We sell robot-learning kits to university labs and schools, which build, run and repair the arms themselves.
We need a small table-top robot arm with five turning joints and a gripping jaw. It copies a leader arm that a person moves by hand, and then repeats pick-and-place tasks that it has learned.

1. Volume: 1,000 arms a year.
2. Payload: 500 g, picked up in a short lift and set down again, up to 300 mm in front of the arm's vertical turning axis.
3. Long sessions: an hour of steady work with objects of up to 50 g at that same distance.
4. Working area: objects on the table out to 350 mm from the turning axis, over the half circle in front.
5. Hand: turns at least 180° about its own length, and grips anything from a sheet of card to a block 50 mm wide. Users will want to add soft finger pads.
6. Speed: each joint reaches 200° a second unloaded, so that the arm keeps up with the leader. Each joint reports its position.
7. Fixing: the base covers no more than 100 × 130 mm of table. It is held by ordinary clamps or by M5 socket-head screws.
8. Mass: 800 g at most without the supply, so that pupils can carry and handle it.
9. Connections: our stock supply gives 12 V and 5 A through a 5.5 × 2.1 mm plug, centre positive. The computer connects by USB-C.
10. Surroundings: indoors, dry, 10 to 30 °C.
11. Building and repair: users have screwdrivers and no soldering iron. Any drive must come out without glue or damage, and the list of spares should be short. The design is published, and labs will want to make structural spares themselves with what a school workshop has.

The designer's answer:

**What the lift asks of the shoulder**

The shoulder axis stands 119 mm above the table and 30.4 mm ahead of the turning (pan) axis. An object on the table 350 mm out is therefore 320 mm ahead of the shoulder and 119 mm below it, or 341 mm in a straight line. The arm needs more than that, so that the hand can still tilt down onto the object.

I make the three lengths 116 mm (shoulder to elbow), 135 mm (elbow to wrist) and 160 mm (wrist to fingertips), 411 mm in all. Stretched level, the fingertips are 441 mm from the pan axis.

- **Short lift at 300 mm:** 0.5 × 9.81 × 0.27 = 1.3 N m at the shoulder. The arm's own weight adds at most about 0.9 N m, an estimate still to be tested. Together that is 2.2 N m.
- **Full stretch:** 0.5 × 9.81 × 0.411 = 2.0 N m, or 2.9 N m with the arm.

**Six equal drives, carried at the joints**

A bus servo with 2.94 N m at stall, 0.98 N m lasting and 270°/s covers the short lift. It has its gears, driver and absolute encoder inside. Using the same one on all six axes leaves one drive on the spares list.

| Choice | Taken | Rejected, and why |
|---|---|---|
| Place of the drives | In the joints | Belts from the shoulder: moving the elbow servo back saves 0.058 × 9.81 × 0.116 = 0.07 N m, 2% of stall, and adds belts and bearings |
| Length of the arm | 411 mm | A fifth longer: the payload alone asks 2.4 N m at full stretch, 3.5 N m with the arm, so it stalls |
| Joint | Fork over both sides of the servo | Link on the output horn alone: the whole tilting load goes into the servo's short output shaft |
| Structure | Printed | Moulded: eleven tools, and labs can't make spares. Folded sheet: servo pockets and cable clips become extra pieces |

| Axis | Travel | Needed with 500 g | Stall torque |
|---|---|---|---|
| Pan | ±110° | No gravity load on a level table | 2.94 N m |
| Shoulder | −100 to 104° | 2.2 N m at 300 mm; 2.9 at full stretch | 2.94 N m |
| Elbow | −90 to 104° | 0.5 × 9.81 × 0.295 = 1.45, about 1.9 with the arm | 2.94 N m |
| Wrist pitch | ±95° | 0.5 × 9.81 × 0.16 = 0.8, about 0.9 with the hand | 2.94 N m |
| Roll | ±160° | Small: about 0.1 N m, with a 50 mm block centred 17 mm off the axis | 2.94 N m |
| Jaw | −12 to 100° | See the grip below | 2.94 N m |

**Forks that slide over a servo**

Five of the six servos have a splined horn on one side and a free-running idler disc on the other. A fork screwed to both holds the joint at two places about 32 mm apart. At full stretch the payload tilts the pan servo by 0.5 × 9.81 × 0.441 = 2.2 N m and the arm by about 1.1, so each side carries about 3.3 / 0.032 = 103 N.

The forks are 37.0 mm wide inside, for 36.6 mm over the discs. The idler floats on its boss, and its screws draw it out to the cheek. The horn's centre screw stands 0.9 mm proud, so a groove 1.1 mm deep lets the fork slide on.

Four M3 screws on a 14 mm circle pass the torque. Each takes 2.94 / (4 × 0.007) = 105 N, which presses on the 3.2 mm plastic floor with 105 / (3 × 3.2) = 11 MPa.

Roll is the exception. It has the splined horn alone, because the servo's other side faces back into the wrist. The payload tilts that horn by 4.9 × 0.0985 = 0.5 N m, and the hand's own weight adds to it. The servo's maker must still say whether the output shaft bears that.

**Light links from a school's printer**

The servos and discs weigh 348 g, about half the arm. I therefore hollow the long links, shoulder, wrist and jaws into cells with skins from 1.2 mm, braced by 0.9 mm webs.

In the upper arm the drive torque enters through the splined-horn cheek. Its skins lie 22.2 mm apart, so they carry 2.94 / 0.0222 = 132 N. Counting only the 9.3 mm between the rounded edge and the fork's face, that is 132 / (9.3 × 1.2) = 12 MPa. Cool PLA carries about 50 MPa along its layers, so the long links print lying flat. What is left of that beside a warm servo belongs in the heat test (see 10).

A set takes about 5.8 hours, an estimate to be tested. A thousand sets are 5,800 printer hours a year, which a small group of printers can carry.

| Piece | Material | Process and what it asks |
|---|---|---|
| Base | PLA | Printed on its back; servo pocket and cable tunnel open upward |
| Base holder, two sleeves | PLA | Printed standing on a rim; layers run round the servo |
| Board plate | PLA | Printed flat; its latch bends along the layers |
| Shoulder | PLA | Printed on its front, both cheeks upright |
| Upper arm, forearm | PLA | Printed flat; bending runs along the layers |
| Wrist | PLA | Printed on its horn cheek, servo pocket upright |
| Fixed and moving jaw | PLA | Printed with the gripping steps on top |
| Adapter board | FR4 | Etched and soldered before it reaches the user |

Pockets have 0.2 mm of play a side and a lead-in. Most deep screw recesses are teardrops, so that they print without support inside.

**Servos that come out again**

The pan servo sits in the base, and a strap steadies its front. The shoulder and wrist-pitch servos lie in open troughs, and a sleeve slides over each trough to close it. Screws of 2 mm hold the servos in; the pocket walls take the torque.

**A pinch that holds 500 g**

The jaw closes 75 mm from its axis. Lasting torque gives 0.98 / 0.075 = 13 N, and stall gives 39 N. Two faces at 13 N hold 4.9 N if friction is at least 4.9 / 26 = 0.19. The fingers have 2 mm holes for soft pads.

**Wires past moving joints**

Six three-wire cables chain the board to the servos. The plugs stand 2.9 mm past the idler side's horn face, so the idler cheeks of the pan, shoulder, elbow and pitch forks are notched for plugs and wires over the whole travel. Lugs stop the pan at 113° and the roll at 161°, before the cables run out of slack.

The board hangs behind the base on a dovetail plate with a latch. Its supply and USB-C sockets face down, 33 mm above the table, so the base belongs at a table edge.

**Bought parts, building and repair**

Bought: six servos, six splined horns, five idler discs, 50 M3 × 6 screws, 24 tapping screws 2 × 6, four M2.5 screws with brass spacers, the cables, a stop button on a lead, and the board's sockets, chips, fuses, headers and jumper caps.

Building runs from the base outward: sleeve on where there is one, servo in, both discs on, next fork over it, eight screws. The fixed jaw is screwed to the roll horn from inside, before the jaw servo goes in. The price is that a roll servo can only be changed after the jaw servo is out.

**Against the brief**

The model that follows and the parts list above still lack the shoulder spring and the second power cable set out below. Both hold up its release.

1. 1,000 a year: print time to be tested; not costed.
2. 500 g at 300 mm: missed as drawn. The torque is enough, 2.2 of 2.94 N m. That draws about 2.7 × 2.2 / 2.94 = 2.0 A, and the servo is set to let go after 2 s above 2 A, so the lift must be brief. The spring leaves 1.9 N m and 1.7 A, clear of that limit. But one board socket feeds all six servos, and the whole lift asks it for at least 4.0 A (see 9), so the computer halts it at 3 A. The second cable parts that into 1.7 A for the shoulder and 1.5 × 2.7 / 2.94 + 0.9 = 2.3 A for the rest, to be tested.
3. An hour with 50 g: missed as drawn. The worst pose asks 0.9 + 0.13 = 1.03 N m against 0.98 lasting. The spring leaves 0.73 N m, to be tested over the hour.
4. 350 mm over a half circle: met; 411 mm of arm for 341 mm, and 220° of pan.
5. Hand: met on travel, with 320° of roll and tips that close fully. On a 50 mm block the faces stand 26° apart, so it needs friction of tan 13° = 0.23 or it slips out. With 500 g under a hanging hand that becomes 0.23 + 0.19 = 0.42. Grip to be tested.
6. Speed: met unloaded, 270°/s. Each servo reports its position.
7. Base: met, 86.5 × 111 mm, with four sunk M5 holes. Clamps go on the rear ends of the feet, outside the shoulder's sweep. The board overhangs the feet by 24 mm.
8. Mass: about 700 g as drawn, estimated, of the 800 g allowed; to be weighed with the spring and second cable.
9. Connections: supply plug met. The USB-C link is to be tested: a serial bridge and a buffer on the board join it to the servos' bus. Six targets out, and six positions and currents back, are about 170 bytes of 10 bits, or 1.7 ms at 1 Mbit/s, which leaves ample time to follow the leader 50 times a second. The model leaves out the board's tracks, resistors and capacitors. The supply's 5 A is too little with the hand level. In the 500 g lift, shoulder, elbow and pitch can ask up to 2.2 + 1.9 + 0.9 = 5.0 N m, which draws 5.0 × 2.7 / 2.94 = 4.6 A. The jaw's grip adds up to 0.9 A, which passes the supply's 5 A even with the spring (5.2 A), so such a lift needs the hand steeply down. At 300 mm it can't hang plumb, as the wrist reaches only 281 mm from the pan axis; 20° off plumb, the three joints ask about 1.9 + 1.2 + 0.3 = 3.4 N m, or 4.0 A with the grip. The computer therefore adds up the currents that the servos report, and halts any move before one board socket gives 3 A, or both together 5 A. Two servos at stall would want 5.4 A, more than the supply gives.
10. Surroundings: to be tested for heat. The servos are set to cut out at 50 °C, below PLA's softening point.
11. Repair: met; screws, slides and a latch, no glue.

Three things here could hurt someone:

- There is no brake, so the arm sags without power. A shoulder spring must lift the reaching arm with at least 0.3 N m; how gently it then sinks with 500 g is to be tested, and may ask for more. The spring's wire, its anchors on shoulder and upper arm, and its room over the joint's 204° have yet to be worked out.
- Without a stop button, someone caught by the arm would have to pull the plug behind the base. A latching button, rated for 5 A at 12 V DC, therefore sits on a lead between the supply and the board, and cuts the 12 V. It lies within the user's reach and more than 452 mm from the pan axis, beyond the tip of the partly open moving jaw, with room for what the hand holds. The arm sags when it is pressed. The serial bridge still runs on the computer's 5 V, so the computer must stop sending targets once the servos fall silent, and begin again only when the user tells it to. Otherwise the arm could leap up as the button is released.
- The supply can push 5 A through one chain of 3 A plugs. Each board socket therefore has its own 3 A fuse, which a fine screwdriver lifts out. The free socket must still feed the elbow servo and those beyond it by a longer cable, whose clips and slack past the pan and shoulder have yet to be worked out. The elbow servo has only two sockets, so this cable must replace the one from the shoulder servo and carry the data line too. That also keeps the two feeds apart, which together could overload the plugs beyond.

A weak spot that stays open: gear play of about half a degree, an estimate, moves the stretched fingertips by 441 × 0.0087 = 4 mm. Learned picks must be tried with that play before release; if they miss, the servos need gears with less.

design.py (build123d, millimetres) builds the pieces and their assembly, and ends with product, the parts list, where each made piece names the folder of its shop programs. Its other words: bodies: what moves as one, the first standing still; joins: how the copies of a body hold; joints: a tree, each at 0 in the pose drawn; cables: drawn only; order: each copy with the way it comes from, and how far; show: about six seconds of the product at work; stands: false if it is held, hung or bolted down; mounted: what a wall, door or bench holds; yearly: how many are made in a year; spec: the ratings, loads, sizes and flows of such a product; drives: what moves each axis; tools: tool points with their payload. Part 1 of 3:

FILE: design.py
"""Printed desktop arm with five axes and a pivoting jaw, driven by six bus servos."""
import math

from build123d import *


# Axes. The arm points to -x; each link has its origin on the axis that it turns about.
PAN_Z = 46.6
SHOULDER_AHEAD, SHOULDER_Z = 30.4, 119
ELBOW_AHEAD, UPPER_LENGTH = 28, 112.6
FOREARM_LENGTH, WRIST_RISE = 134.9, 5.2
WRIST_LENGTH = 61.1  # to the face of the roll horn
JAW_AHEAD, JAW_RISE = 23.4, 20.2
THROUGH = 60  # length of a cut that runs out of its piece

# STS3215 bus servo: z along the output, x toward the tail, origin midway between the horn faces.
SERVO_NOSE, SERVO_TAIL, SERVO_WIDTH = -10.1, 35.1, 24.7
SERVO_CHAMFERS = 2.6, 1.5  # nose, tail
CASE_TOP, CASE_BOTTOM = 14.1, -14.9
CASE_SEAMS, SEAM = (7, -4), 0.2
COVER_TOP, COVER_BOTTOM, COVER_START = 15.6, -16.4, 5
TOP_RIDGE_Z, TOP_RIDGE_WIDTH = 16.7, 14
REAR_RIDGE_Z, REAR_RIDGE_WIDTH, REAR_RIDGE_X = -18.1, 18.2, (17, 29.5)
FIXING_Y, FIXING_FRONT, FIXING_TOP, FIXING_REAR = 10.25, 8.3, 29, 32.8
CASE_SCREWS = (-6.8, 9.2, CASE_BOTTOM), (23, 10.7, COVER_BOTTOM)
BOSS_D, BOSS_END = 6, -18.9  # journal of the idler horn
SPLINE_D, SPLINE_ROOT, SPLINE_TEETH, SPLINE_TOP = 5.9, 5.4, 25, 16  # 25T servo spline
OUTPUT_FOOT, OUTPUT_D = 4, 6
HORN_FACE, HORN_D, HORN_THICK, IDLER_THICK, HORN_CIRCLE = 18.3, 19.2, 2.5, 2.1, 14
HUB_D, HUB_FOOT, HORN_SEAT = 9, 13.6, 16.8
SOCKET_X, SOCKET_Y = 14.1, 4.9
NOSE_NOTCH = 1, 1.8, 2.8  # in the rear cover: depth, width, height
STALL_TORQUE, LASTING_TORQUE, SPEED = 2.94, 0.98, 270

# Three-pin bus connectors, Molex 5267 and 5264 pattern, and their wires.
PIN_PITCH, PIN, PIN_HOLE, PIN_LEG = 2.5, 0.64, 1, 3.2
SOCKET_SIZE, SOCKET_FLOOR = (9.8, 4.9, 6), 0.8
PLUG_SIZE, PLUG_KEY = (8.5, 3.5, 10), (1.2, 0.7)
PLUG_END = COVER_BOTTOM + SOCKET_SIZE[2] - SOCKET_FLOOR - PLUG_SIZE[2]  # on a servo, the plugs stand out past the idler horn
WIRE_D, WIRE_PITCH = 2, 2.1

# Screws: thread, length, head diameter, head height.
M3_SCREW, M2_SCREW, BOARD_SCREW = (3, 6, 5.6, 2.4), (2, 6, 3.8, 1.66), (2.5, 4, 5, 2.1)
M3_HOLE, M3_SINK, M3_FLOOR = 3.2, 5.9, 3.2  # the screws take the horns' whole thread, and end short of the case
M2_HOLE, M2_SINK, M2_FLOOR = 2.2, 4.2, 1.8  # leaves two diameters of thread in the plastic
M2_PILOT, M2_DEPTH = 1.6, 5.5

# Shared by the printed pieces.
FIT, SLIDE, LEAD_IN = 0.2, 0.25, 0.5  # a side, in servo pockets and in sleeves
STOP_PLAY = 0.1  # at a face that a part is pushed up to
FORK_PLAY = 0.4  # a fork is so much wider than the horns; the idler floats on its boss, and its screws draw it out to the cheek
FORK_GAP, IDLER_FACE = 2 * HORN_FACE + FORK_PLAY, HORN_FACE + FORK_PLAY
GRIP = 0.03  # interference a side, on plugs and jumper caps
CRUSH, CRUSH_RIB, CRUSH_ROOM = 0.04, 1, 0.25  # ribs of printed press fits: bite a side, to which printing adds 0.05 to 0.1; width; room beside them
PLUG_ROOM, WIRE_SPLAY = 0.4, (3, 8)  # reliefs in the idler cheeks: room round the plugs; how far and over what length the wires lean out
PAN_STOP, SHOULDER_STOP, ELBOW_STOP, PITCH_STOP = 113, 108, 105, 105  # printed faces meet within these angles, and the reliefs reach so far
FORK_R, FORK_OUT, EDGE_R = 11.7, 31.6, 4
GROOVE = 5.4, 3.8, 1.1  # lets the horn screw pass: width, width at its floor, depth
LAND_WIDTH, LAND_HEIGHT, LAND_END = 14, 1.2, 14  # seat that centres the horn
CROTCH_START, CROTCH_R, SLOT_WIDTH = 22, 9, 17.6
VENT, VENT_PITCH = 4.6, 8.8
CORE_WALL, CORE_BEVEL, CORE_START = 1.2, 3, 14
CORE_RIB, CELL_LENGTH, CELL_WIDTH = 0.9, 13, 8  # upright webs brace the skins and carry the roofs
CLIP_LENGTH, CLIP_FOOT = 10.2, 7.5
CLIP_HOOK = (5, 4), (0.9, 4), (0.9, 2.6), (3.3, 2.6), (3.9, 2)

# Base.
TREAD, FOOT_TOP, FOOT_R = 2.4, 17.4, 2
BASE_BACK, TOWER_FRONT, LEDGE_Z, TOWER_TOP = 61.2, 20, 38.3, 72
FOOT_PLAN = (TOWER_FRONT, 14.5), (-8, 14.5), (-25.3, 23.5), (-25.3, 32.5), (14.6, 55.5), (24, 55.5), (45.7, 43.5), (BASE_BACK, 43.5)
TREAD_Y, TREAD_WIDTH = (17.5, 25.3, 33.1, 40.9, 48.7, 55), 1.6
FOOT_BOLTS, BOLT_D, BOLT_SINK = ((-18.3, 28.4), (52, 33)), 5.5, (9.5, 6)  # counterbores sink ISO 4762 M5 heads under the shoulder's sweep
GRID_START, GRID_A, GRID_B, GRID_HOLE, GRID_R = Vector(-9.3, 33), Vector(9.6, 5.3), Vector(7.6, -4), 0.46, 0.6
GRID_ROWS = range(0, 4), range(-1, 4), range(-1, 4), range(0, 4), range(1, 3)
TOWER_CREASE, TOWER_HALF, TOWER_R, HEAD_HALF = 38.3, 21.5, 1.5, 17.5
TOWER_PLAN = (TOWER_FRONT, 10.3), (24.9, 12.5), (TOWER_CREASE, TOWER_HALF), (BASE_BACK, TOWER_HALF)
HEAD_PLAN, NOSE_R = ((14.8, 5.6), (32.3, HEAD_HALF), (BASE_BACK, HEAD_HALF)), 8
TUNNEL_PLAN, TUNNEL_Z = ((19, 9), (26, 9), (29, 11.3), (62, 11.3)), (10, 26)
SHAFT_X, SHAFT_D, SHAFT_MOUTH = 45.5, 11, 16
STOP_LUG_R, STOP_LUG_ALONG = 3, 11.5  # two lugs on the nose stop the shoulder's upper cheek short of plugs, wires and clip
POCKET_LIP = 27  # the pocket's side walls start here, where they are two beads thick
POCKET_VENT = 6  # from the servo's pocket to the tunnel

# Servo holder, board plate and board.
HOLDER_FRONT, HOLDER_BACK, HOLDER_HALF, STRAP_HALF = -13.7, 66, 22, 14.6
STRAP_TOP, HOLDER_TOP = 57.9, 69.3
HOLDER_ROOM = (-6, SERVO_WIDTH / 2 + SLIDE), (27, 17.2), (27, 14.1), (32.2, HEAD_HALF + SLIDE), (BASE_BACK + SLIDE, HEAD_HALF + SLIDE)
HOLDER_CROWN = (31.4, 17), (31.4, 18.4), (33.5, 19.4), (TOWER_CREASE, HOLDER_HALF), (HOLDER_BACK, HOLDER_HALF)
HOLDER_SCREW_X, HOLDER_SCREW_Z, HOLDER_CLIP_X = 49.8, 48, 26.3
PLATE_Z, PLATE_SIZE, PLATE_R = 49.7, (51, 42, 4), 6
DOVETAIL_NECK, DOVETAIL_FOOT, DOVETAIL_DEPTH, DOVETAIL_LENGTH = 15.8, 18.2, 3.4, 18
TONGUE_X, TONGUE_Y, TONGUE_SIZE, TONGUE_SLIT = (-11, 9), 13, (5, 2.8), 0.8  # catch of the plate: tip and root, middle, width and thickness
BARB, BARB_LAND, BARB_LEAD = 0.6, 1, 25  # square ledge, crest, and angle of the lead-in
SPACER_FLATS, SPACER_LENGTH, SPACER_SUNK, SPACER_RIB = 5, 6, 3.4, 2
BOARD_SIZE, BOARD_R, BOARD_HOLES, BOARD_HOLE_D = (42, 33, 1.6), 2, (37, 28), 2.7
BOARD_SOCKETS = (-6, 13.2), (6, 13.2)
JACK_AT, HEADER_AT = (-10.4, -3.2), (-18.5, 2.2)
JACK_SIZE, JACK_FRONT, JACK_BLOCK, JACK_AXIS = (9, 14.5, 11), 13.7, 3.5, 6.5  # for a 5.5 x 2.1 plug, centre positive
JACK_MOUTH, JACK_DEPTH, JACK_PIN = 6.4, 9.5, 2
JACK_TABS, JACK_TAB, JACK_SLOT = ((0, 0, 0), (0, -6, 0), (4.7, -3, 90)), (2, 0.4, 3.5), (3, 1)
HEADER_PITCH, HEADER_HEIGHT = 2.54, 8.8
JUMPERS_AT, CAP_SIZE = ((16.4, -2.5), (16.4, -6.1)), (2.5, 5, 6)  # choose USB or UART; they lie along x
USB_AT, USB_SIZE, USB_MOUTH, USB_TONGUE = (10.5, -13.4), (8.9, 7.3, 3.2), (8.2, 6.2, 2.6), (6.7, 0.7)  # its mouth faces down, beside the supply's
USB_TABS, USB_TAB, USB_SLOT = ((4.32, -1.05, 1.2), (4.32, 3.13, 1.7)), (0.3, 1.4), 0.6  # place and slot length; thickness and depth; slot width
BRIDGE_AT, BUFFER_AT, REGULATOR_AT = (5, -5.2), (5, 1.5), (-10.5, 1.3)
BRIDGE, BUFFER, REGULATOR = ((9.9, 3.9, 1.6), 6, 16, 1.27), ((3, 3, 1.1), 4, 8, 0.65), ((4.9, 3.9, 1.6), 6, 8, 1.27)  # body, width over the pins, their number and pitch
CHIP_PIN = 0.2
FUSES_AT, FUSE_BLOCK, FUSE = ((-6, 7.6), (6, 7.6)), (9.7, 5, 3.8), (6.1, 2.7)  # one beside each bus socket

# Servo seats and sleeves, in the servo's coordinates; +y is the seat's floor.
SEAT_START, SEAT_END, SEAT_HALF, SEAT_R = 16.3, 44.3, 23, 3
SEAT_FLOOR, SEAT_RIM = WRIST_RISE + FORK_R, WRIST_RISE - FORK_R
SLEEVE_WALL, SLEEVE_BEVEL = 2.8, 7.3
SHOULDER_SLEEVE_BACK, WRIST_SLEEVE_BACK = -15.1, -16.6
SLEEVE_VENTS, SLEEVE_CLIP, SOCKET_NOTCH, SLEEVE_HEEL = (25.2, 35.3), 25, 18.4, 2

# Shoulder.
YOKE_FRONT, YOKE_TOP = -SHOULDER_AHEAD - SEAT_FLOOR, SHOULDER_Z - SEAT_END
YOKE_BOTTOM, YOKE_HALF, YOKE_R = 18.7, 20.5, 12
YOKE_FLARE, YOKE_NECK, YOKE_CHAMFER = (-41, -16), 10.4, (12.6, 11.6)
YOKE_FLANK = math.degrees(math.atan2(YOKE_NECK, YOKE_FLARE[1]) - math.acos(YOKE_R / math.hypot(YOKE_NECK, YOKE_FLARE[1])))  # the way that a cheek's flank faces
WEB_RIDGE, WEB_FLANK, WEB_Z, WEB_GUSSET = -22.8, -40, (33.1, 60.7), -34.5
YOKE_HOLES = 14, (42.4, 66)  # pilot holes for add-ons
SEAT_RIBS, SEAT_RIB_PITCH = 4, 6.4
WEB_CORE, WEB_CORE_TOP = ((YOKE_FRONT + CORE_WALL, 11.5), (-35.7, 11.5), (-25.3, 1)), 81

# Upper arm and forearm.
UPPER_TOP, UPPER_HALF, UPPER_CROTCH, UPPER_SLOT, UPPER_CLIP = 130, 25.3, 53, 71, 21.3
UPPER_STEP, UPPER_STEP_ANGLE = (56.6, 83.6), 40
UPPER_VENT_PITCH = 7.4
FOREARM_IDLER_OUT, FOREARM_HALF, FOREARM_STEP = 29.6, 25.6, (-41.7, -50.7)
FOREARM_RAMP, FOREARM_CROTCH, FOREARM_SLOT, FOREARM_CLIP = ((-9, -29.6), (12, -21)), 50, 67.5, -16
UPPER_CORE, FOREARM_CORE = (48, 75, 95), (41, 50, 88)  # where the outer wall of the hollow turns, and where it ends

# Wrist.
BOX_BACK, BOX_FRONT, BOX_HALF, WRIST_HORN_OUT = -23.7, -62.2, 15, 29.5
BOX_SWEEP = (BOX_FRONT, -17), (-59.5, -5), (-54, 4.5), (-45, 17), (-34.8, WRIST_HORN_OUT)
BOX_SHOULDER, BOX_BEVEL = 4, 1.8  # from this y on, top and bottom curve down to the horn cheek
BOX_ROWS = (BOX_BACK, 2.5), (-29, 7.4), (-35, 10), (-44, 10.6), (-54, 10.6), (BOX_FRONT - 1, 10.6)  # x, and the half height that the curve ends at
WRIST_IDLER_FACE = (BOX_BACK, -SERVO_TAIL), (-16, -31.8), (-2, -29.6), (12, -28.6)
WRIST_WINDOW = (-38.5, 0), (-43.5, 7), (-50.5, SERVO_WIDTH / 2 + FIT)  # a pointed arch over the servo's nose
WRIST_SLOTS, WRIST_SLOT_SIZE, WRIST_SLOT_ANGLE = ((-34.4, -21.8), (-48, -21.8)), (14, 3.8), -52
WRIST_CLIP, KEYHOLE, KEYHOLE_D = (-43.6, 2.5), (-15.3, -8.4), 5
WRIST_WELL = (-25.3, 10), (-36.4, 10), (-36.4, 24), (-33.2, 28), (-25.3, 28)  # open to the servo's pocket
WRIST_WELL_HALF, CHEEK_CORE = (11, 7), (-24.1, -10.5)  # the well's half height at mouth and floor; ends of the horn cheek's cells
ROLL_RELIEF, LUG_HEIGHT = 12.6, 3.7
PEG_Y, PEG_FOOT, PEG_TIP = (-16, -12), 9, 11.3  # roll stop of the wrist: flanks, and its underside at root and tip
LUG_R, LUG_TIP_R, LUG_ANGLE, LUG_SPAN = (14.5, 21), 18.5, 229, 16  # roll stop of the hand

# Jaws.
HAND_BACK, HAND_FRONT, HAND_BOTTOM, HAND_TOP, HAND_HALF, HAND_KEEL = -5.3, -37.2, -35.1, 29.8, 24, 15.5
HAND_PLATE = SERVO_WIDTH / 2 + FIT - JAW_AHEAD
HAND_HIGH_SIDE = (HAND_KEEL, HAND_BOTTOM), (HAND_KEEL, -25), (HAND_HALF, -12), (HAND_HALF, 15), (18, HAND_TOP)
HAND_LOW_SIDE = (HAND_KEEL, HAND_BOTTOM), (HAND_KEEL, -25), (22, -16), (22, 19), (18, HAND_TOP)
HAND_WALL_TOP, HAND_LOW_WALL, HAND_BEVEL, HAND_MOUTH = (14.8, 1.9), -4, (-28.4, 20), 27
HAND_BOSS_R, HORN_PILOT, HAND_EDGE_R, WALL_EDGE = (10.9, 12), 1, 2.4, 1.5
EJECT_D, CAMERA_HOLES = 10, (3.1, -5)
FINGER_HEEL, FINGER_TIP = -44, (-104.4, -12.9)
FINGER_STEPS = (HAND_FRONT, -15.1), (-45.2, -13.4), (-64.8, -11.6), (-84.4, -9.9), (-94.5, -7.9)
FINGER_PLAN = (-40, HAND_KEEL), (-50, 11.2), (-96, 5.6)
KEEL_WELL = -34, 13.8, -33.7  # open under servo 6, which stands on its ribs: front, half width, floor
PLATE_RECESS, PLATE_RECESSES = 3.2, ((-33.7, -13), (13, 26.5))  # in the back plate, behind servo 6: depth, and from and to
FINGER_CORE = (-35.2, 14, -31.5, -16.9), (-39.5, 14, -31.5, -16.9), (-46, 11.4, -30.7, -16.9), (-49.5, 9.9, -29.7, -15.3), (-64, 8.2, -24.3, -15.3)  # x, half width, floor, roof 1.8 under the gripping steps
FINGER_TIP_CORE = (-65.4, 7.9, -23.7, -13.5), (-76, 6.6, -19.9, -13.5)
JAW_HUB_R, JAW_YOKE, JAW_TIP, JAW_TIP_R = 9.7, -21.8, -81.9, 5
JAW_BACK_R, JAW_CHEEK_R, JAW_KNOB_R, JAW_CREST_R, JAW_ROOT_R = 3, 1.3, 2.5, 1.5, 5
JAW_GAP = (JAW_HUB_R + 1, FORK_GAP / 2), (-13.2, FORK_GAP / 2), (-15.2, 15.7), (-20, 5)
JAW_LEAN, JAW_BACK_LENGTH = 5.8, 58.5
JAW_BROW = (-68, -0.8), (-76.5, -6.6)  # the arc from the knuckle down into the knob
JAW_KNOB = (JAW_TIP - 1, -7.4), (-76.8, -4.4), (-73, -7.4)  # its front, crest and rear foot
JAW_STEPS = (JAW_YOKE, -8.1), (-62, -10.1), (-72, -12.2)
JAW_CHEEK, JAW_ROOT = ((-7.7, HAND_HALF), (JAW_YOKE, 20)), 10.5
JAW_RELIEF, JAW_RELIEF_R = ((2.2, 2.8), (7.4, 0)), 1
JAW_CORES = ((-22, 8.8, -2.7, 8.3), (-39, 7.2, -2.7, 8.3)), ((-39.9, 7.1, -0.9, 8.3), (-57.5, 5.5, -0.9, 8.3))  # level with its back
PAD_HOLE, PAD_PITCH, PAD_DEPTH = 2, 9, 3  # holes for soft finger pads
PAD_THROUGH = 4.5  # those in the fixed finger's back open into its cells
FINGER_SIDE_HOLES, JAW_SIDE_HOLES = ((-52, -25.8), (-88, -15), 5), ((-28, 1.5), (-55, -1.2), 4)  # first, last, count

# Each servo in the coordinates of the link that holds its case.
SERVO_1 = Plane((0, 0, PAN_Z), (1, 0, 0), (0, 0, 1)).location
SERVO_2 = Plane((-SHOULDER_AHEAD, 0, SHOULDER_Z), (0, 0, -1), (0, 1, 0)).location
SERVO_3 = Plane((-ELBOW_AHEAD, 0, UPPER_LENGTH), (1, 0, 0), (0, 1, 0)).location
SERVO_4 = Plane((-FOREARM_LENGTH, 0, WRIST_RISE), (1, 0, 0), (0, 1, 0)).location
SERVO_5 = Plane((HORN_FACE - WRIST_LENGTH, 0, 0), (0, -1, 0), (-1, 0, 0)).location
SERVO_6 = Plane((-JAW_AHEAD, 0, JAW_RISE), (0, 0, -1), (0, 1, 0)).location  # the high wall's screws take the holes of its socket side, 3.8 lower than those of its output side
PLATE_AT = Plane((HOLDER_BACK, 0, PLATE_Z), (0, 1, 0), (1, 0, 0)).location
SOCKET_AT = Plane((SOCKET_X, 0, COVER_BOTTOM + SOCKET_SIZE[2]), (0, 1, 0), (0, 0, -1)).location
LEVEL_FORK = Plane((0, 0, 0), (-1, 0, 0), (0, 1, 0)).location
HORN_HOLES = [(x * HORN_CIRCLE / math.sqrt(8), y * HORN_CIRCLE / math.sqrt(8)) for x in (1, -1) for y in (1, -1)]
FLIP = Rot(180, 0, 0)
IDLER_SIDE = Pos(0, 0, -FORK_PLAY) * FLIP
UP = (Align.CENTER, Align.CENTER, Align.MIN)
DOWN = (Align.CENTER, Align.CENTER, Align.MAX)


def both_sides(half):
    """A closed outline from its half at +y."""
    return [*half, *[(x, -y) for x, y in reversed(half) if y]]


def stairs(steps, end):
    """The corners of a stepped gripping face: each step's start and level, and where the last ends."""
    ends = [x for x, _ in steps[1:]] + [end]
    return [corner for (x, level), to in zip(steps, ends) for corner in ((x, level), (to, level))]


def teardrop(d, point):
    """A hole that prints without support, its point at that angle; round if there is none."""
    with BuildSketch() as shape:
        Circle(d / 2)
        if point is not None:
            Rectangle(d / 2, d / 2, rotation=point - 45, align=(Align.MIN, Align.MIN))
    return shape.sketch


def screw_hole(d, sink, floor, point):
    """A counterbored hole that runs up from the clamped face at z = 0."""
    with BuildPart() as hole:
        Cylinder(d / 2, floor, align=UP)
        extrude(Pos(0, 0, floor) * teardrop(sink, point), THROUGH / 2)
    return hole.part


def fixing_places(rear=True):
    """Where the tapping screws meet the servo's covers, z pointing out."""
    top = [Pos(FIXING_TOP, y, COVER_TOP + FIT) for y in (FIXING_Y, -FIXING_Y)]
    return top + [Pos(FIXING_REAR, y, COVER_BOTTOM - FIT) * FLIP for y in (FIXING_Y, -FIXING_Y) if rear]


def fixing_holes(point, rear=True):
    with BuildPart() as holes:
        for k, place in enumerate(fixing_places(rear)):
            with Locations(place):
                add(screw_hole(M2_HOLE, M2_SINK, M2_FLOOR, point if k < 2 or point is None else -point))
    return holes.part


def servo_outline(play, rear_ridge=True):
    """The corners (y, z) of the servo seen from its tail, with play all round."""
    side, top, rear = SERVO_WIDTH / 2 + play, TOP_RIDGE_WIDTH / 2 + play, REAR_RIDGE_WIDTH / 2 + play
    half = [(top, TOP_RIDGE_Z + play), (top, COVER_TOP + play), (side, COVER_TOP + play), (side, COVER_BOTTOM - play)]
    if rear_ridge:
        half += [(rear, COVER_BOTTOM - play), (rear, REAR_RIDGE_Z - play)]
    return [*half, *[(-y, z) for y, z in reversed(half)]]


def servo_section(play, rear_ridge=True):
    with BuildSketch(Plane.YZ) as section:
        Polygon(*servo_outline(play, rear_ridge), align=None)
    return section.sketch


def servo_mouth(x, way=1, slope=0):
    """The lead-in of a pocket whose rim lies at x, and moves by slope for each mm of y; way: along x, into the pocket."""
    rims = [Wire.make_polygon([(x + way * depth + slope * y, y, z) for y, z in servo_outline(FIT + LEAD_IN - depth)]) for depth in (-LEAD_IN, LEAD_IN)]
    with BuildPart() as mouth:
        loft([Face(rim) for rim in rims], ruled=True)
    return mouth.part


def servo_pocket(mouth):
    """The room for a servo that slides in tail first, with a lead-in at x = mouth."""
    with BuildPart() as pocket:
        extrude(Pos(SERVO_TAIL, 0, 0) * servo_section(FIT, False), SERVO_TAIL - SERVO_NOSE, (-1, 0, 0))
        extrude(Pos(REAR_RIDGE_X[1] + FIT, 0, 0) * servo_section(FIT), SERVO_TAIL - SERVO_NOSE, (-1, 0, 0))
        if mouth is not None:
            add(servo_mouth(mouth))
    return pocket.part


def fork_lands(end=LAND_END):
    """Raised seats inside a fork, on which the horns' rims stop; x runs toward the link, and z toward the splined horn."""
    with BuildPart() as lands:
        with BuildSketch(Plane.XY.offset(HORN_FACE - LAND_HEIGHT), Plane.XY.offset(-IDLER_FACE)):
            Rectangle(end, LAND_WIDTH, align=(Align.MIN, Align.CENTER))
            Circle(HORN_D / 2 + STOP_PLAY, mode=Mode.SUBTRACT)
        extrude(amount=LAND_HEIGHT)
    return lands.part


def fork_cuts(point, radius=FORK_R):
    """Screw holes, sliding grooves and lead-ins of both cheeks of a fork."""
    wide, narrow, deep = GROOVE
    with BuildPart() as cuts:
        with Locations([(x, y, HORN_FACE) for x, y in HORN_HOLES]):
            add(screw_hole(M3_HOLE, M3_SINK, M3_FLOOR, point))
        with BuildSketch(Plane.YZ.offset(wide / 2)):
            Polygon((-wide / 2, HORN_FACE), (wide / 2, HORN_FACE), (narrow / 2, HORN_FACE + deep), (-narrow / 2, HORN_FACE + deep), align=None)
        extrude(amount=-2 * radius)
        with BuildSketch(Plane.XZ):
            Polygon((1.5 - radius, HORN_FACE), (-1.5 - radius, HORN_FACE), (-1.5 - radius, HORN_FACE + 2 * LEAD_IN), align=None)
        extrude(amount=radius, both=True)
        mirror(about=Plane.XY.offset(-FORK_PLAY / 2))
    return cuts.part


def plug_relief(stop):
    """Clears the plugs and their wires at both edges of a fork's idler cheek, with the joint turned to its stops."""
    near, deep = SOCKET_X - PLUG_SIZE[1] / 2 - PLUG_ROOM, PLUG_END - PLUG_ROOM
    far, deepest = near + WIRE_SPLAY[0], deep - WIRE_SPLAY[1]
    with BuildPart() as plugs:
        with BuildSketch(Plane.XZ):
            Polygon((near, COVER_BOTTOM), (near, deep), (far, deepest), (far + FORK_R, deepest), (far + FORK_R, COVER_BOTTOM), align=None)
        extrude(amount=SOCKET_Y + PLUG_SIZE[0] / 2 + PLUG_ROOM, both=True)
    with BuildPart() as relief:
        with Locations([Rot(0, 0, side * (180 - stop)) for side in (1, -1)]):
            add(plugs.part)
    return relief.part


def crotch(depth):
    """The gap of a long link's fork: parallel, then closing to a round end at x = depth."""
    half = FORK_GAP / 2
    with BuildSketch() as gap:
        with Locations((depth - CROTCH_R, 0)):
            Circle(CROTCH_R)
        with Locations((CROTCH_START, 0)):
            Rectangle(CROTCH_START + 2 * FORK_R, FORK_GAP, align=(Align.MAX, Align.CENTER))
    reach = depth - CROTCH_R - CROTCH_START
    lean = math.atan2(half, reach) - math.asin(CROTCH_R / math.hypot(half, reach))
    touch = (depth - CROTCH_R + CROTCH_R * math.sin(lean), CROTCH_R * math.cos(lean))
    with BuildSketch() as flanks:
        add(gap.sketch)
        Polygon(*both_sides([(CROTCH_START, half), touch]), align=None)
    return flanks.sketch


def flank_core(face, out, half, turns, depth):
    """The row of cells in one flank of a long link, at +y; x runs from the fork's axis toward the next servo."""
    cheek, slot = face + CORE_WALL, SLOT_WIDTH / 2 + CORE_WALL
    inner = (CORE_START, cheek), (CROTCH_START + 1, cheek), (depth - CORE_WALL - CORE_BEVEL, slot), (turns[2], slot)
    outer = (turns[2], half), (turns[1], half), (turns[0], out), (CORE_START, out)
    cells = round((turns[2] - CORE_START) / CELL_LENGTH)
    with BuildPart() as core:
        with BuildSketch():
            Polygon(*inner, *[(x, y - CORE_WALL) for x, y in outer], align=None)
        extrude(amount=FORK_R - CORE_WALL, both=True)
        chamfer(core.edges().filter_by(Plane.XY), CORE_BEVEL)
        with Locations(((CORE_START + turns[2]) / 2, 0, 0)), GridLocations((turns[2] - CORE_START) / cells, 0, cells - 1, 1):
            Box(CORE_RIB, 2 * THROUGH, THROUGH, mode=Mode.SUBTRACT)
    return core.part


def web_core(start, end):
    """The cell in a long link's web, between its fork's gap and its slot."""
    with BuildPart() as core:
        with Locations(((start + end) / 2, 0, 0)):
            Box(end - start - 2 * CORE_WALL, SLOT_WIDTH + 2 * (CORE_WALL - CORE_RIB), 2 * (FORK_R - CORE_WALL))
        chamfer(core.edges().filter_by(Plane.XY), CORE_BEVEL)
    return core.part


def lofted_core(sections, webs):
    """Cells side by side, through bevelled rectangles that stand across x."""
    with BuildPart() as core:
        for x, half, floor, roof in sections:
            with BuildSketch(Plane.YZ.offset(x)) as section:
                Polygon((half, floor), (half, roof), (-half, roof), (-half, floor), align=None)
                chamfer(section.vertices(), CORE_BEVEL)
        loft(ruled=True)
        if webs:
            with GridLocations(0, CELL_WIDTH, 1, webs):
                Box(3 * THROUGH, CORE_RIB, 2 * THROUGH, mode=Mode.SUBTRACT)
    return core.part


def cable_clip(length=CLIP_LENGTH, foot=CLIP_FOOT, root=1):
    """Two facing hooks on the face z = 0, for a flat cable that runs along x."""
    with BuildPart() as clip:
        with BuildSketch(Plane.YZ) as hook:
            Polygon((foot, -root), (foot, 0), *CLIP_HOOK, (CLIP_HOOK[-1][0], -root), align=None)
            fillet(hook.vertices().group_by(Axis.Y)[-1], 0.6)
            mirror(about=Plane.YZ)
        extrude(amount=length / 2, both=True)
    return clip.part


def vents(columns, rows, row_pitch=VENT_PITCH, column_pitch=VENT_PITCH):
    with BuildSketch() as grid:
        with GridLocations(row_pitch, column_pitch, rows, columns):
            RegularPolygon(VENT / 2, 4)
    return grid.sketch


def servo_seat():
    """The open trough that takes a servo, and over which its sleeve slides."""
    with BuildPart() as seat:
        with BuildSketch(Plane.YZ.offset(SEAT_START)) as section:
            Polygon(*both_sides([(SEAT_RIM, SEAT_HALF), (SEAT_FLOOR, SEAT_HALF)]), align=None)
            fillet(section.vertices().group_by(Axis.X)[-1], SEAT_R)
        extrude(amount=SEAT_END - SEAT_START)
        chamfer(seat.faces().sort_by(Axis.X)[0].edges(), LEAD_IN)
    return seat.part


def socket_notch(open_back=True):
    """Clears the plugs at the servo's idler side."""
    half = [(0, SERVO_WIDTH / 2), (SEAT_START, SERVO_WIDTH / 2), (SOCKET_NOTCH, FIXING_Y)]
    with BuildPart() as notch:
        with BuildSketch(Plane.XY.offset(COVER_BOTTOM + 1)):
            Polygon(*([*half, (SOCKET_NOTCH, -THROUGH / 3), (0, -THROUGH / 3)] if open_back else both_sides(half)), align=None)
        extrude(amount=-THROUGH / 3)
    return notch.part


def sleeve(back, clip):
    """A collar round seat and servo; its inner corners reach the servo and take two of the screws."""
    half, floor = SEAT_HALF + SLEEVE_WALL, SEAT_FLOOR + SLEEVE_WALL
    with BuildPart() as collar:
        with BuildSketch(Plane.YZ.offset(SEAT_START)) as section:
            Polygon(*both_sides([(back, half - SLEEVE_BEVEL + 1), (back + SLEEVE_BEVEL, half), (floor, half)]), align=None)
            fillet(section.vertices().group_by(Axis.X)[-1], SEAT_R + SLEEVE_WALL)
            fillet(section.vertices().group_by(Axis.X)[0], SEAT_R)
        extrude(amount=SEAT_END - SEAT_START)
        chamfer(collar.edges().filter_by(lambda e: e.bounding_box().size.X < FIT), LEAD_IN)
        with BuildSketch(Plane.YZ.offset(SEAT_START)) as room:
            Polygon(*both_sides([(SEAT_RIM - SLIDE, SEAT_HALF + SLIDE), (SEAT_FLOOR + SLIDE, SEAT_HALF + SLIDE)]), align=None)
            fillet(room.vertices().group_by(Axis.X)[-1], SEAT_R)
        extrude(amount=SEAT_END - SEAT_START, mode=Mode.SUBTRACT)
        chamfer(collar.faces().sort_by(Axis.X)[-1].inner_wires()[0].edges(), LEAD_IN)
        extrude(servo_section(FIT, False), SEAT_END, (1, 0, 0), mode=Mode.SUBTRACT)
        add(clip)
        for cut in (servo_pocket(SEAT_START), fixing_holes(180)):
            add(cut, mode=Mode.SUBTRACT)
        face = Plane((sum(SLEEVE_VENTS) / 2, SEAT_FLOOR, 0), (1, 0, 0), (0, 1, 0))
        extrude(face * vents(4, 2, SLEEVE_VENTS[1] - SLEEVE_VENTS[0]), 2 * SLEEVE_WALL, mode=Mode.SUBTRACT)
    return collar.part


def make_base():
    with BuildPart() as base:
        with BuildSketch(Plane.XY.offset(TREAD)) as feet:
            Polygon(*both_sides(FOOT_PLAN), align=None)
            fillet(feet.vertices().filter_by(lambda v: v.X != TOWER_FRONT), FOOT_R + 1)
        extrude(amount=FOOT_TOP - TREAD)
        fillet(base.edges().group_by(Axis.Z)[-1].filter_by(lambda e: abs(e.center().Y) > 1), FOOT_R)
        with BuildSketch(Plane.XY.offset(TREAD)) as grid:  # parallelogram holes
            for row, columns in enumerate(GRID_ROWS):
                for column in columns:
                    centre = GRID_START + GRID_A * column + GRID_B * row
                    corners = [centre + (GRID_A * a + GRID_B * b) * GRID_HOLE / 2 for a, b in ((1, 1), (1, -1), (-1, -1), (-1, 1))]
                    Polygon(*corners, align=None)
            fillet(grid.vertices(), GRID_R)
            mirror(about=Plane.XZ)
        extrude(amount=FOOT_TOP, mode=Mode.SUBTRACT)
        with BuildSketch():  # treads
            with Locations([(0, side * y) for y in TREAD_Y for side in (1, -1)]):
                Rectangle(3 * THROUGH, TREAD_WIDTH)
            add(feet.sketch_local, mode=Mode.INTERSECT)
        extrude(amount=TREAD)
        with BuildSketch(Plane.XY.offset(TREAD)) as tower:
            Polygon(*both_sides(TOWER_PLAN), align=None)
            fillet(tower.vertices().group_by(Axis.X)[-1], TOWER_R)
        extrude(amount=LEDGE_Z - TREAD)
        with BuildSketch(Plane.XY.offset(LEDGE_Z)) as head:
            Polygon(*both_sides(HEAD_PLAN), align=None)
            fillet(head.vertices().group_by(Axis.X)[0], NOSE_R)
            fillet(head.vertices().group_by(Axis.X)[-1], FOOT_R)
        extrude(amount=TOWER_TOP - LEDGE_Z)
        chamfer(base.edges().group_by(Axis.Z)[-1], 2 * LEAD_IN)
        lug = Vector(YOKE_R + STOP_LUG_R, STOP_LUG_ALONG).rotate(Axis.Z, YOKE_FLANK - PAN_STOP)
        with Locations([(lug.X, side * lug.Y, PAN_Z + HORN_FACE) for side in (1, -1)]):
            Cylinder(STOP_LUG_R, TOWER_TOP - 3 * LEAD_IN - PAN_Z - HORN_FACE, align=UP)
        with BuildSketch(Plane.XY.offset(TUNNEL_Z[0])):  # cable tunnel
            Polygon(*both_sides(TUNNEL_PLAN), align=None)
        extrude(amount=TUNNEL_Z[1] - TUNNEL_Z[0], mode=Mode.SUBTRACT)
        extrude(Pos(SHAFT_X, 0, TUNNEL_Z[1]) * teardrop(SHAFT_D, 180), THROUGH, mode=Mode.SUBTRACT)
        flare = (SHAFT_MOUTH - SHAFT_D) / 2
        loft([Pos(SHAFT_X, 0, TOWER_TOP - flare) * teardrop(SHAFT_D, 180), Pos(SHAFT_X, 0, TOWER_TOP) * teardrop(SHAFT_MOUTH, 180)], mode=Mode.SUBTRACT)
        with Locations(SERVO_1 * Pos(STOP_PLAY, 0, 0)):  # with play at the tail, where the pocket ends on a whole layer
            add(servo_pocket(HEAD_PLAN[0][0]), mode=Mode.SUBTRACT)
            add(split(servo_pocket(TOWER_FRONT), Plane.XY, Keep.BOTTOM, Mode.PRIVATE), mode=Mode.SUBTRACT)
        with Locations((POCKET_LIP, 0, PAN_Z + COVER_BOTTOM - FIT)):
            Box(THROUGH, 2 * HEAD_HALF, COVER_TOP - COVER_BOTTOM + 2 * FIT, align=(Align.MAX, Align.CENTER, Align.MIN), mode=Mode.SUBTRACT)
        with Locations(SERVO_1):
            add(fixing_holes(180), mode=Mode.SUBTRACT)
        extrude(Pos(FIXING_REAR, 0, TUNNEL_Z[1]) * teardrop(POCKET_VENT, 180), PAN_Z - TUNNEL_Z[1], mode=Mode.SUBTRACT)
        with Locations([(x, side * y, FOOT_TOP) for x, y in FOOT_BOLTS for side in (1, -1)]):
            CounterBoreHole(BOLT_D / 2, BOLT_SINK[0] / 2, BOLT_SINK[1], 2 * FOOT_TOP)
        with Locations(holder_screw_places(HEAD_HALF)):
            Cylinder(M2_PILOT / 2, M2_DEPTH, align=DOWN, mode=Mode.SUBTRACT)
    return base.part


def holder_screw_places(y):
    return [Plane((HOLDER_SCREW_X, side * y, HOLDER_SCREW_Z), (0, 0, 1), (0, side, 0)).location for side in (1, -1)]


def dovetail(play, relief=0):
    """The joint between holder and board plate, in the holder's side view, with its mouth at x = 0; with relief at the neck, the foot's edges are crush ribs."""
    neck, foot = DOVETAIL_NECK / 2 + play - relief, DOVETAIL_FOOT / 2 + play
    half = [(0, neck), (-1, neck), (CRUSH_RIB - DOVETAIL_DEPTH, foot), (-DOVETAIL_DEPTH - play, foot)]
    with BuildSketch() as section:
        Polygon(*both_sides(half), align=None)
    return section.sketch


def barb(play=0):
    """The barb on the plate's tongue, in the plate's coordinates; with play, its notch in the holder."""
    height, root = BARB + play, PLATE_SIZE[2] - TONGUE_SIZE[1]
    start = TONGUE_X[0] - play / 2
    crest = start + BARB_LAND + 2 * play
    with BuildPart() as tooth:
        with BuildSketch(Plane.XZ.offset(-TONGUE_Y)):
            Polygon((start, root), (start, -height), (crest, -height), (crest + (height + root) / math.tan(math.radians(BARB_LEAD)), root), align=None)
        extrude(amount=TONGUE_SIZE[0] / 2 + 2 * play, both=True)
    return tooth.part


def make_base_holder():
    flank = Vector(TOWER_CREASE - HOLDER_FRONT, STRAP_HALF - HOLDER_HALF)
    with BuildPart() as holder:
        with BuildSketch(Plane.XY.offset(LEDGE_Z)) as plan:
            Polygon(*both_sides([(HOLDER_FRONT, STRAP_HALF), (TOWER_CREASE, HOLDER_HALF), (HOLDER_BACK, HOLDER_HALF)]), align=None)
            fillet(plan.vertices().group_by(Axis.X)[0], EDGE_R)
        extrude(amount=HOLDER_TOP - LEDGE_Z)
        chamfer(holder.edges().filter_by(lambda e: e.bounding_box().size.Z < FIT), LEAD_IN)
        with BuildSketch(Plane.XZ) as step:  # the strap is lower than the crown
            with Locations((TOWER_CREASE, STRAP_TOP)):
                Rectangle(THROUGH, THROUGH, align=(Align.MAX, Align.MIN))
            fillet(step.vertices().group_by(Axis.X)[-1].sort_by(Axis.Y)[0], EDGE_R)
        extrude(amount=THROUGH, both=True, mode=Mode.SUBTRACT)
        with BuildSketch(Plane.XY.offset(STRAP_TOP)):
            Polygon(*both_sides(HOLDER_CROWN[:-1]), align=None)
        extrude(amount=HOLDER_TOP - LEAD_IN - STRAP_TOP)
        with BuildSketch(Plane.XY.offset(LEDGE_Z)):
            Polygon(*both_sides([(SERVO_NOSE - SLIDE, HOLDER_ROOM[0][1] - 2), (SERVO_NOSE + 2, HOLDER_ROOM[0][1]), *HOLDER_ROOM]), align=None)
        extrude(amount=THROUGH, mode=Mode.SUBTRACT)
        slot_end = Plane((HOLDER_BACK, DOVETAIL_LENGTH / 2, PLATE_Z), (1, 0, 0), (0, -1, 0))
        extrude(slot_end * dovetail(0), THROUGH, mode=Mode.SUBTRACT)
        mouth = slot_end.offset(DOVETAIL_LENGTH / 2 + HOLDER_HALF)
        loft([mouth.offset(-2 * LEAD_IN) * dovetail(0), mouth * dovetail(LEAD_IN)], mode=Mode.SUBTRACT)
        with Locations(PLATE_AT):
            add(barb(FIT), mode=Mode.SUBTRACT)
        with Locations(holder_screw_places(HEAD_HALF + SLIDE)):
            add(screw_hole(M2_HOLE, M2_SINK, M2_FLOOR, 0), mode=Mode.SUBTRACT)
        clip_at = Vector(HOLDER_FRONT, -STRAP_HALF, HOLDER_SCREW_Z + 1.3) + flank * (HOLDER_CLIP_X - HOLDER_FRONT) / flank.X
        with Locations(Plane(clip_at, (0, 0, 1), (flank.Y, -flank.X, 0))):
            add(cable_clip(foot=6))
    return holder.part


def make_board_plate():
    width, height, thick = PLATE_SIZE
    with BuildPart() as plate:
        with BuildSketch():
            RectangleRounded(width, height, PLATE_R)
        extrude(amount=thick)
        chamfer(plate.edges().filter_by(lambda e: e.bounding_box().size.Z < FIT), LEAD_IN)
        extrude(Plane((0, 0, 0), (0, 0, 1), (-1, 0, 0)) * dovetail(CRUSH, CRUSH_ROOM), DOVETAIL_LENGTH / 2, both=True)
        tip, root = TONGUE_X
        with Locations((root, TONGUE_Y, 0)):  # the tongue is cut free on three sides, and bends along the layers
            Box(root - tip + TONGUE_SLIT, TONGUE_SIZE[0] + 2 * TONGUE_SLIT, thick, align=(Align.MAX, Align.CENTER, Align.MIN), mode=Mode.SUBTRACT)
        with Locations((root, TONGUE_Y, thick)):
            Box(root - tip, *TONGUE_SIZE, align=(Align.MAX, Align.CENTER, Align.MAX))
        add(barb())
        with BuildSketch(Plane.XY.offset(thick)):  # seats of the spacers, with a crush rib on each flat
            with GridLocations(*BOARD_HOLES, 2, 2):
                RegularPolygon(SPACER_FLATS / 2 + CRUSH_ROOM, 6, major_radius=False, rotation=30)
                with PolarLocations(SPACER_FLATS / 2 - CRUSH, 6):
                    Rectangle(CRUSH_RIB, SPACER_RIB, align=(Align.MIN, Align.CENTER), mode=Mode.SUBTRACT)
        extrude(amount=-SPACER_SUNK, mode=Mode.SUBTRACT)
        with Locations((0, 0, thick)), GridLocations(*BOARD_HOLES, 2, 2):
            CounterSinkHole(SPACER_FLATS / 2 - LEAD_IN, SPACER_FLATS / 2 + 2 * FIT, 2 * thick, 90)
    return plate.part


def web_gap(ridge, flank):
    """The room behind the shoulder's wedge-shaped web."""
    with BuildSketch() as gap:
        Polygon(*both_sides([(ridge, 1.5), (flank, YOKE_HALF), (flank, THROUGH / 2), (THROUGH / 2, THROUGH / 2)]), align=None)
    return gap.sketch

def make_shoulder():
    fork = SERVO_1 * Rot(0, 0, 180)
    neck = YOKE_FLARE[1], YOKE_NECK
    touch = math.radians(YOKE_FLANK)
    with BuildPart() as shoulder:
        with BuildSketch(Plane.XY.offset(YOKE_BOTTOM)) as plan:
            Polygon(*both_sides([(YOKE_FRONT, YOKE_HALF), (YOKE_FLARE[0], YOKE_HALF), neck, (YOKE_R * math.cos(touch), YOKE_R * math.sin(touch))]), align=None)
            Circle(YOKE_R)
            fillet(plan.vertices().group_by(Axis.X)[0], SEAT_R)
            fillet(plan.vertices().filter_by(lambda v: abs(v.X - YOKE_FLARE[1]) < FIT), YOKE_R)
        extrude(amount=YOKE_TOP - YOKE_BOTTOM)
        fillet(shoulder.edges().group_by(Axis.Z)[-1].filter_by(lambda e: e.center().X > YOKE_FLARE[0]), SEAT_R)
        fillet(shoulder.edges().group_by(Axis.Z)[0].filter_by(lambda e: e.center().X > YOKE_FLARE[0]), FOOT_R)
        with BuildSketch(Plane.XZ):
            Polygon((YOKE_FRONT, YOKE_BOTTOM), (YOKE_FRONT + YOKE_CHAMFER[0], YOKE_BOTTOM), (YOKE_FRONT, YOKE_BOTTOM + YOKE_CHAMFER[1]), align=None)
        extrude(amount=THROUGH, both=True, mode=Mode.SUBTRACT)
        extrude(Pos(0, 0, WEB_Z[0]) * web_gap(WEB_RIDGE, WEB_FLANK), WEB_Z[1] - WEB_Z[0], mode=Mode.SUBTRACT)
        for start, end in zip(WEB_Z, (PAN_Z - IDLER_FACE, PAN_Z + HORN_FACE)):  # gussets to both cheeks
            run = abs(end - start)
            loft([Pos(0, 0, start) * web_gap(WEB_RIDGE, WEB_GUSSET), Pos(run, 0, end) * web_gap(WEB_RIDGE, WEB_GUSSET)], ruled=True, mode=Mode.SUBTRACT)
        with Locations(fork):
            add(fork_lands(-WEB_RIDGE - 2))
            add(fork_cuts(180, YOKE_R), mode=Mode.SUBTRACT)
            add(plug_relief(PAN_STOP), mode=Mode.SUBTRACT)
        with Locations((0, 0, PAN_Z)):
            Cylinder(M3_HOLE / 2, THROUGH, align=UP, mode=Mode.SUBTRACT)
        with Locations(SERVO_2):
            add(servo_seat())
            with Locations((SERVO_TAIL, SEAT_RIM, 0)):
                Box(SEAT_END - SERVO_TAIL, SERVO_WIDTH / 2 + SEAT_RIM - FIT, 2 * (COVER_TOP - FIT), align=(Align.MIN, Align.MAX, Align.CENTER))
            for cut in (servo_pocket(SEAT_START), fixing_holes(-90), socket_notch()):
                add(cut, mode=Mode.SUBTRACT)
        with Locations((-SHOULDER_AHEAD, 0, SHOULDER_Z - SERVO_TAIL)), GridLocations(0, SEAT_RIB_PITCH, 1, SEAT_RIBS):  # ribbed floor
            Box(SERVO_WIDTH, 2, 2 * LEAD_IN, mode=Mode.SUBTRACT)
        with Locations([Plane((YOKE_FRONT, side * YOKE_HOLES[0], z), z_dir=(-1, 0, 0)) for z in YOKE_HOLES[1] for side in (1, -1)]):
            Hole(PAD_HOLE / 2, M2_DEPTH)
        with BuildSketch(Plane.XY.offset(WEB_Z[0])):  # three cells in the web
            Polygon(*both_sides(WEB_CORE), align=None)
            with GridLocations(0, CELL_WIDTH, 1, 2):
                Rectangle(2 * THROUGH, CORE_RIB, mode=Mode.SUBTRACT)
        extrude(amount=WEB_CORE_TOP - WEB_Z[0], mode=Mode.SUBTRACT)
    return shoulder.part


def make_shoulder_sleeve():
    outward = Vector(0, 1 - SLEEVE_BEVEL, -SLEEVE_BEVEL)
    corner = Vector(SLEEVE_CLIP, SHOULDER_SLEEVE_BACK + SLEEVE_BEVEL / 2, (SLEEVE_BEVEL - 1) / 2 - SEAT_HALF - SLEEVE_WALL)
    clip_at = Plane(corner, Vector(1, 0, 0).cross(outward), outward).location * Rot(0, 0, 15)
    with BuildPart() as collar:
        add(sleeve(SHOULDER_SLEEVE_BACK, clip_at * cable_clip(5, 5.8)))
        add(socket_notch(), mode=Mode.SUBTRACT)
    return collar.part


def make_upper_arm():
    lean = math.radians(UPPER_STEP_ANGLE)
    slant = Vector(math.cos(lean), 0, math.sin(lean))
    fork = Plane((0, 0, 0), (0, 0, 1), (0, 1, 0))
    with BuildPart() as arm:
        with BuildSketch(Plane.ZY):  # the flanks step in along a slanted crease
            Polygon(*both_sides([(-THROUGH, FORK_OUT), (UPPER_STEP[0], FORK_OUT), (UPPER_STEP[1], UPPER_HALF), (UPPER_TOP + THROUGH, UPPER_HALF)]), align=None)
        extrude(amount=2 * FORK_R, dir=slant, both=True)
        with BuildSketch(Plane.XZ):  # the back has no step, so that all of it lies on the bed
            Circle(FORK_R)
            Rectangle(2 * FORK_R, UPPER_TOP, align=(Align.CENTER, Align.MIN))
        extrude(amount=THROUGH, both=True, mode=Mode.INTERSECT)
        fillet(arm.edges().filter_by(lambda e: e.bounding_box().min.Y * e.bounding_box().max.Y > 0 and e.bounding_box().size.X < 2 * FORK_R - 1 or e.geom_type == GeomType.CIRCLE), EDGE_R)
        fillet(arm.faces().sort_by(Axis.Z)[-1].edges(), FOOT_R)
        across = Plane((0, 0, 0), (0, 0, 1), (-1, 0, 0))
        extrude(Pos(0, -FORK_PLAY / 2, 0) * (across * crotch(UPPER_CROTCH)), THROUGH, both=True, mode=Mode.SUBTRACT)
        floor_start = UPPER_LENGTH - SERVO_WIDTH / 2 - 3
        with BuildSketch(across):
            SlotCenterPoint(((UPPER_SLOT + floor_start) / 2, 0), (UPPER_SLOT + SLOT_WIDTH / 2, 0), SLOT_WIDTH)
            with Locations((floor_start, 0)):
                Rectangle(SLOT_WIDTH / 2, SLOT_WIDTH, align=(Align.MAX, Align.CENTER))
        extrude(amount=THROUGH, both=True, mode=Mode.SUBTRACT)
        fillet(arm.edges().filter_by(lambda e: abs(abs(e.center().X) - FORK_R) < FIT and abs(e.center().Y) < HORN_FACE - 1 and CROTCH_START < e.center().Z < floor_start - 1), 1.5)
        floor = SERVO_TAIL - ELBOW_AHEAD
        with Locations((floor, 0, floor_start)):
            Box(THROUGH, SLOT_WIDTH, THROUGH, align=(Align.MAX, Align.CENTER, Align.MIN), mode=Mode.SUBTRACT)
        extrude(Plane((floor, 0, UPPER_LENGTH + 1), (0, 0, 1), (1, 0, 0)) * vents(4, 4, UPPER_VENT_PITCH), FORK_R, mode=Mode.SUBTRACT)
        with Locations(fork):
            add(fork_lands())
            add(fork_cuts(-90), mode=Mode.SUBTRACT)
            add(plug_relief(SHOULDER_STOP), mode=Mode.SUBTRACT)
            Cylinder(M3_HOLE / 2, THROUGH, align=UP, mode=Mode.SUBTRACT)
        with Locations(SERVO_3):
            add(servo_pocket(ELBOW_AHEAD - FORK_R), mode=Mode.SUBTRACT)
            add(fixing_holes(180), mode=Mode.SUBTRACT)
        with BuildSketch(Plane.XZ.offset(-COVER_BOTTOM - 1)):  # clears the plugs
            with Locations((-FORK_R, UPPER_LENGTH)):
                Trapezoid(SERVO_WIDTH + 3, 3.2, 45, rotation=-90)
        extrude(amount=THROUGH, mode=Mode.SUBTRACT)
        with Locations(Plane((0, -FORK_OUT, UPPER_CLIP), (0, 0, 1), (0, -1, 0))):
            add(cable_clip())
        horn_side, idler_side = [flank_core(face, FORK_OUT, UPPER_HALF, UPPER_CORE, UPPER_CROTCH) for face in (HORN_FACE, IDLER_FACE)]
        with Locations(across):
            add([horn_side, mirror(idler_side, Plane.XZ, Mode.PRIVATE), web_core(UPPER_CROTCH, UPPER_SLOT)], mode=Mode.SUBTRACT)
    return arm.part


def make_forearm():
    neck = SEAT_END - FOREARM_LENGTH
    with BuildPart() as arm:
        with BuildSketch():
            horn_side = [(FORK_R, FORK_OUT), (FOREARM_STEP[0], FORK_OUT), (FOREARM_STEP[1], FOREARM_HALF), (neck, FOREARM_HALF)]
            idler_side = [(neck, -FOREARM_HALF), (FOREARM_STEP[1], -FOREARM_HALF), (FOREARM_STEP[0], -FOREARM_IDLER_OUT), (FORK_R, -FOREARM_IDLER_OUT)]
            Polygon(*horn_side, *idler_side, align=None)
        extrude(amount=FORK_R + 1, both=True)
        with BuildSketch(Plane.XZ):
            Circle(FORK_R)
            Rectangle(FOREARM_LENGTH, 2 * FORK_R, align=(Align.MAX, Align.CENTER))
        extrude(amount=THROUGH, both=True, mode=Mode.INTERSECT)
        fillet(arm.edges().filter_by(lambda e: e.bounding_box().min.Y * e.bounding_box().max.Y > 0 and e.bounding_box().size.X > 1), EDGE_R + 1)
        with BuildSketch():  # the idler cheek thins toward its tip, for the plugs' wires
            Polygon(*FOREARM_RAMP, (FOREARM_RAMP[1][0], FOREARM_RAMP[0][1]), align=None)
        extrude(amount=THROUGH, both=True, mode=Mode.SUBTRACT)
        extrude(Pos(0, -FORK_PLAY / 2, 0) * Rot(0, 0, 180) * crotch(FOREARM_CROTCH), THROUGH, both=True, mode=Mode.SUBTRACT)
        with BuildSketch():
            with Locations((-FOREARM_SLOT, 0)):
                SlotOverall(THROUGH, SLOT_WIDTH, align=(Align.MAX, Align.CENTER))
        extrude(amount=THROUGH, both=True, mode=Mode.SUBTRACT)
        fillet(arm.edges().filter_by(lambda e: abs(abs(e.center().Z) - FORK_R) < FIT and abs(e.center().Y) < HORN_FACE - 1 and neck + 1 < e.center().X < -CROTCH_START), 1.5)
        with Locations(SERVO_4):
            add(servo_seat())
            for cut in (servo_pocket(SEAT_START), fixing_holes(-90), socket_notch(False)):
                add(cut, mode=Mode.SUBTRACT)
        floor = WRIST_RISE - SERVO_WIDTH / 2 - FIT
        with Locations((neck, 0, floor)):
            Box(SERVO_WIDTH, SLOT_WIDTH, THROUGH, align=UP, mode=Mode.SUBTRACT)
        extrude(Pos(sum(SLEEVE_VENTS) / 2 - FOREARM_LENGTH, 0, floor) * vents(4, 2, SLEEVE_VENTS[1] - SLEEVE_VENTS[0]), -FORK_R, mode=Mode.SUBTRACT)
        with Locations(LEVEL_FORK):
            add(fork_lands())
            add(fork_cuts(90), mode=Mode.SUBTRACT)
            add(plug_relief(ELBOW_STOP), mode=Mode.SUBTRACT)
            Cylinder(M3_HOLE / 2, THROUGH, align=UP, mode=Mode.SUBTRACT)
        with Locations(Plane((FOREARM_CLIP, -FOREARM_IDLER_OUT, 0), (1, 0, 0), (0, -1, 0))):
            add(cable_clip(foot=6.5))
        for face, out, turn in ((HORN_FACE, FORK_OUT, (0, 180, 0)), (IDLER_FACE, FOREARM_IDLER_OUT, (0, 0, 180))):
            add(flank_core(face, out, FOREARM_HALF, FOREARM_CORE, FOREARM_CROTCH), rotation=turn, mode=Mode.SUBTRACT)
        add(web_core(-FOREARM_SLOT, -FOREARM_CROTCH), mode=Mode.SUBTRACT)
    return arm.part


def make_wrist_sleeve():
    clip_at = Pos(SLEEVE_CLIP, WRIST_RISE + 1.6, -SEAT_HALF - SLEEVE_WALL) * FLIP
    with BuildPart() as collar:
        add(sleeve(WRIST_SLEEVE_BACK, clip_at * cable_clip(6.5, 6)))
        add(socket_notch(False), mode=Mode.SUBTRACT)
        with BuildSketch():  # bevel of the top's rear edge
            with Locations((SEAT_END, WRIST_SLEEVE_BACK)):
                RegularPolygon(SLEEVE_HEEL, 4)
        extrude(amount=THROUGH, both=True, mode=Mode.SUBTRACT)
    return collar.part


def wrist_shoulder():
    """The horn side of the wrist's box: top and bottom curve down toward the cheek, and blend into its rounded edges."""
    with BuildPart() as shoulder:
        for x, half in BOX_ROWS:
            with BuildSketch(Plane.YZ.offset(x)):
                with BuildLine():
                    for side in (1, -1):
                        TangentArc((BOX_SHOULDER, side * BOX_HALF), (WRIST_HORN_OUT + 1, side * half), tangent=(1, 0))
                    Line((BOX_SHOULDER, BOX_HALF), (BOX_SHOULDER, -BOX_HALF))
                    Line((WRIST_HORN_OUT + 1, half), (WRIST_HORN_OUT + 1, -half))
                make_face()
        loft()
    return shoulder.part
